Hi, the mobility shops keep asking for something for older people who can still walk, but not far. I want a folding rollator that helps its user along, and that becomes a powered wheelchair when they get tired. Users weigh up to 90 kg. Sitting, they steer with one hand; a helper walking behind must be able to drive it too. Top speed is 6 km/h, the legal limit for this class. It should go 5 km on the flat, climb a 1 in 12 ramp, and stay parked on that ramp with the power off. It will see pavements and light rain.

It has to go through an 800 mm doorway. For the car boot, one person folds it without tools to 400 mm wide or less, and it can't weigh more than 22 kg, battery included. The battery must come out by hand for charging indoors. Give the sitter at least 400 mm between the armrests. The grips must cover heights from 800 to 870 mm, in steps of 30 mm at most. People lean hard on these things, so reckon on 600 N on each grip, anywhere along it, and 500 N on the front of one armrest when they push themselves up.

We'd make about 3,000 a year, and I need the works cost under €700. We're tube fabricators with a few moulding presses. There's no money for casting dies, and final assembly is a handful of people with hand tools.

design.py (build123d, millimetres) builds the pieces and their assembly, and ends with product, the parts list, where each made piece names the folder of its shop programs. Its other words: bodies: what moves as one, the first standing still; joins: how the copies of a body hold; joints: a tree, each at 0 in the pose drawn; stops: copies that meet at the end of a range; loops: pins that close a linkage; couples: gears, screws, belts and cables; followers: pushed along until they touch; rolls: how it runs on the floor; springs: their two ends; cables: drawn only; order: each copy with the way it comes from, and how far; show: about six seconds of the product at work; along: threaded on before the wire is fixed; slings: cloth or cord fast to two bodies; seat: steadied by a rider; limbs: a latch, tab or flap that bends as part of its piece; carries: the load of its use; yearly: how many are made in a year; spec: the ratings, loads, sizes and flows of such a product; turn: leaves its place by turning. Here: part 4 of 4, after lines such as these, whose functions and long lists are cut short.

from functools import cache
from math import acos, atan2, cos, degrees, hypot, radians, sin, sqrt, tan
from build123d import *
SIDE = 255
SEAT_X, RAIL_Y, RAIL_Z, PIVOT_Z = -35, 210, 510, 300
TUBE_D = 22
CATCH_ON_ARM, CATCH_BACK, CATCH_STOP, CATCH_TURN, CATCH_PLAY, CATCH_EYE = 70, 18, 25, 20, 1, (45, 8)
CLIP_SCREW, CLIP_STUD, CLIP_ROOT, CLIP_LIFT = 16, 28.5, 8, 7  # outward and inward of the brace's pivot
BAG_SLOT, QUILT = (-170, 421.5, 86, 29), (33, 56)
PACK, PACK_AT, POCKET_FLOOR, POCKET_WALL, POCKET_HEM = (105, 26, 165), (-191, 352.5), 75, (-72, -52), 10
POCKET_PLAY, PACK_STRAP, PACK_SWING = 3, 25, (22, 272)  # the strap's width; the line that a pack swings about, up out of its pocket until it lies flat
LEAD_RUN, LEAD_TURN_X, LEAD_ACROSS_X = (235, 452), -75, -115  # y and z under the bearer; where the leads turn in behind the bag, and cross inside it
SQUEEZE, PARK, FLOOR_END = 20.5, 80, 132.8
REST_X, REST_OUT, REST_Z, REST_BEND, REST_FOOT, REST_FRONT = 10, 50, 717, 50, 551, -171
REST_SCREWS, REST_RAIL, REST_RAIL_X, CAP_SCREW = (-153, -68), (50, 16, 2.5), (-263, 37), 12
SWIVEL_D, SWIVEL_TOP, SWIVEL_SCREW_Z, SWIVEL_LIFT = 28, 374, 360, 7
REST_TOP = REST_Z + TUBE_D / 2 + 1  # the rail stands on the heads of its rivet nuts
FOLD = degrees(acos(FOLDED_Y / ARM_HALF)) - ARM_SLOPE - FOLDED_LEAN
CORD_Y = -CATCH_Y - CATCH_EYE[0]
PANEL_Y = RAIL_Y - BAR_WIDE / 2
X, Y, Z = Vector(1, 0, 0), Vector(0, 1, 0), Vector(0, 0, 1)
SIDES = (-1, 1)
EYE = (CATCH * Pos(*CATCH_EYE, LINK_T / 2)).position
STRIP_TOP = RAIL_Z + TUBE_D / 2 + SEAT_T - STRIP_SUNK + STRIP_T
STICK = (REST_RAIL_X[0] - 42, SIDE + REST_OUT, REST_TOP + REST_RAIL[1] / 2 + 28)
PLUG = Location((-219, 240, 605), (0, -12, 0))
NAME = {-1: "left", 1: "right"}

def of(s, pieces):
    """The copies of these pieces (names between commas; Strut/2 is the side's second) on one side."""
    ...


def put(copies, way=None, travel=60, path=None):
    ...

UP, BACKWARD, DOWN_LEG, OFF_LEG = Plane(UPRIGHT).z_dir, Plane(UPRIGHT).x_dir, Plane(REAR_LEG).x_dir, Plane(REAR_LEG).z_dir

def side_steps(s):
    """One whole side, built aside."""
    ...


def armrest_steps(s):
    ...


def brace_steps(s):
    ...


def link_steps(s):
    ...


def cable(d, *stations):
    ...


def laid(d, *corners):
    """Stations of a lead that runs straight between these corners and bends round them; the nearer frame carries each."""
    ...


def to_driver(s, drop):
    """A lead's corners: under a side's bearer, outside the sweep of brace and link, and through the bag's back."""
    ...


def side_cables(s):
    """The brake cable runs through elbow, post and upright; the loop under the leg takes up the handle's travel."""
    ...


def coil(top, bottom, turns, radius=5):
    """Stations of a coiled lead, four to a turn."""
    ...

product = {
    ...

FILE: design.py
    "rolls": {"along": -X, "wheels": [[f"{NAME[s]} {wheel}", *of(s, tyre)] for s in SIDES for wheel, tyre in (("front wheel", "Front tyre"), ("motor", "Motor tyre"))]},

    "cables": [  # ties hold them to the frame
        *side_cables(-1), *side_cables(1),
        # The battery's lead leaves both cases at their rear edge, and hangs in a loop behind them when the frame folds
        cable(7, ("left frame", (PACK_AT[0] + PACK[0] / 2, PACK[1] / 2 - PANEL_Y, PACK_AT[1] + 65), X), ("left frame", (-108, 45 - PANEL_Y, PACK_AT[1] + 55), Y),
              ("right frame", (-108, PANEL_Y - 45, PACK_AT[1] + 35), Y), ("right frame", (PACK_AT[0] + PACK[0] / 2, PANEL_Y - PACK[1] / 2, PACK_AT[1] + 35), -X)),
        # Release cord of braided polyester, which doesn't stretch: tied slack in the catch's eye, it rises through the seat to a finger loop of its own. The seat is no body
        cable(3, ("catch", EYE, X), ("catch", EYE + 7 * (X + Z), Z), ("left brace", (SEAT_X, CORD_Y, RAIL_Z + TUBE_D / 2), Z),
              *[("left brace", (SEAT_X + x, CORD_Y + y, STRIP_TOP), way) for x, y, way in ((8, 0, X), (30, -12, X), (42, 0, Y), (30, 12, -X), (8, 3, -X))]),
        cable(5, ("right armrest", (STICK[0], STICK[1] - 26, REST_TOP), -Y), ("plug", (PLUG * Pos(0, 0, 41)).position, -Plane(PLUG).z_dir)),
        cable(5, ("plug", (PLUG * Pos(0, 0, -41)).position, -Plane(PLUG).z_dir), ("right frame", (-195, 232, 470), -Z), ("right frame", (-185, PANEL_Y, BAG_SLOT[1]), -Y)),
        cable(3.5, ("right handle", (118, SIDE + 22, 897), -Z), ("right handle", (120, SIDE + 15, 802), -Z), *coil((116, SIDE + 22, 790), (90, SIDE + 22, 635), 9), ("right frame", (66, SIDE + 5, 535), -UP),
              *laid(3.5, (52, SIDE - 25, 475), (52, SIDE - 25, 460), (40, 201, LEAD_RUN[1]), (-12, *LEAD_RUN), *to_driver(1, 0)))],
    "order": [
        *side_steps(-1),
        {"group": "left half", "steps": [*brace_steps(-1), put(["Catch spring-1"], X, 20)]},
        {"group": "brace", "steps": [
            *brace_steps(1), put(["Catch pin-1"], -X), put(["Cross washer-1"], -X), put(["@left half"], -X, 320), put(["Cross bolt-1"], X), put(["Cross nut-1"], -X),
            put(["Fold catch-1"], path=[-20 * Y, 120 * Z]), put(["Catch screw-1", "Catch screw-2"], X, 30)]},
        put(["@brace"], path=[[0, 0, 15], [0, 150, 0]]), put(["Pivot bolt-1"], -X, 160), put(["Fold clip-1"], X), put(["Pivot nut-1"], X), put(["Clip screw-1"], X, 20),
        {"group": "right side", "steps": side_steps(1)}, put(["@right side"], path=[[0, 0, -15], [0, 150, 0]]), put(["Pivot bolt-2"], -X, 160), put(["Pivot nut-2"], X), put(["Clip stud-1"], X, 20),
        *link_steps(-1), *link_steps(1),
        put(["Seat-1"], Z, 40), put(["Seat strip-1", "Seat strip-2"], Z, 20), put(["Seat strap-1"], Z, 20), put(["Strap washer-1", "Strap washer-2"], Z, 20), put([*of(-1, "Seat screw"), *of(1, "Seat screw")], Z, 20),
        {"group": "bag", "steps": [
            put(["Bag side-1"]), put(["Bag quilt-1"], -Y), put(["Bag sleeve-1"], Z), put(["Bag pocket-1"], Y),
            {"group": "right panel", "steps": [put(["Bag side-2"]), put(["Bag quilt-2"], Y), put(["Bag sleeve-2"], Z), put(["Bag pocket-2"], -Y)]}, put(["Bag gusset-1"], Y), put(["@right panel"], Y),
            put(["Lid tape-1", "Lid tape-2"], -X)]},
        put(["@bag"], -X, 250), *[put(of(s, piece), -s * Y, 30) for s in SIDES for piece in ("Bag washer", "Bag screw")],
        *[{**put([pack], -X, 200), "turn": {"at": (0, s * PACK_SWING[0], PACK_SWING[1]), "axis": X, "angle": 90 * s}} for s, pack in zip(SIDES, ("Battery-1", "Motor driver-1"))],
        *[put(of(s, "Pack strap"), path=[-45 * s * Y, 100 * Z, -200 * X]) for s in SIDES], put(["Bag lid-1"], -X, 200),  # straps and lid are sewn on before, and only shut here
        {"group": "backrest", "steps": [put(["Back band stiffener-1"]), put(["Back band cover-1"], -X, 300), put(["Back band-1"], X, 300),
                                        *[put(of(s, piece), way * s * Y) for s in SIDES for piece, way in (("Back arm", 1), ("Band washer", -1), ("Band rivet", 1))]]}, put(["@backrest"], -X),
        *[step for s in SIDES for step in (put(of(s, "Back washer, Back spacer"), Z, 30), put(of(s, "Back screw"), -s * Y), put(of(s, "Back nut"), s * Y))],
        *armrest_steps(-1), *armrest_steps(1), put(["Attendant control-1"], Z), put(["Lead plug-1"], Y)],
    "show": [
        {"move": {"stick.tilt": -15, "roll": 500}, "seconds": 1.5}, {"move": {"stick.tilt": 0, "left lever": SQUEEZE, "right lever": SQUEEZE}, "seconds": 0.5},
        {"move": {"left lever": 0, "right lever": 0, "catch": CATCH_TURN, "clip": CLIP_LIFT}, "seconds": 0.4},
        {"move": {"fold": FOLD}, "seconds": 1}, {"move": {"clip": 0}, "seconds": 0.2}, {"move": {"clip": CLIP_LIFT}, "seconds": 0.2}, {"move": {"fold": 0}, "seconds": 1},
        {"move": {"catch": 0, "clip": 0, "left leg rest.slide": SWIVEL_LIFT, "right leg rest.slide": SWIVEL_LIFT}, "seconds": 0.2},
        {"move": {"left leg rest.turn": -180, "right leg rest.turn": 180, "left back": 180, "right back": 180}, "seconds": 1.2},
        {"move": {"left leg rest.slide": 0, "right leg rest.slide": 0, "left footplate": 90, "right footplate": 90}, "seconds": 0.7}],
    "carries": [{"on": ["Seat rail-1", "Seat rail-2"], "newtons": 1000}],  # the sitter's weight comes through the cloth, which also pulls each rail inward with 1300 N
    "seat": "Seat-1",
    "spec": {"size": [None, None, 920], "grams": 19300, "volts": 24, "watts": 500,
             "loads": [*[{"on": f"Grip-{k}", "newtons": 600, "way": -Z} for k in (1, 2)], {"on": "Arm rail-1", "newtons": 500, "way": -Z, "at": (-200, -SIDE - REST_OUT, REST_TOP + REST_RAIL[1])}]},
}
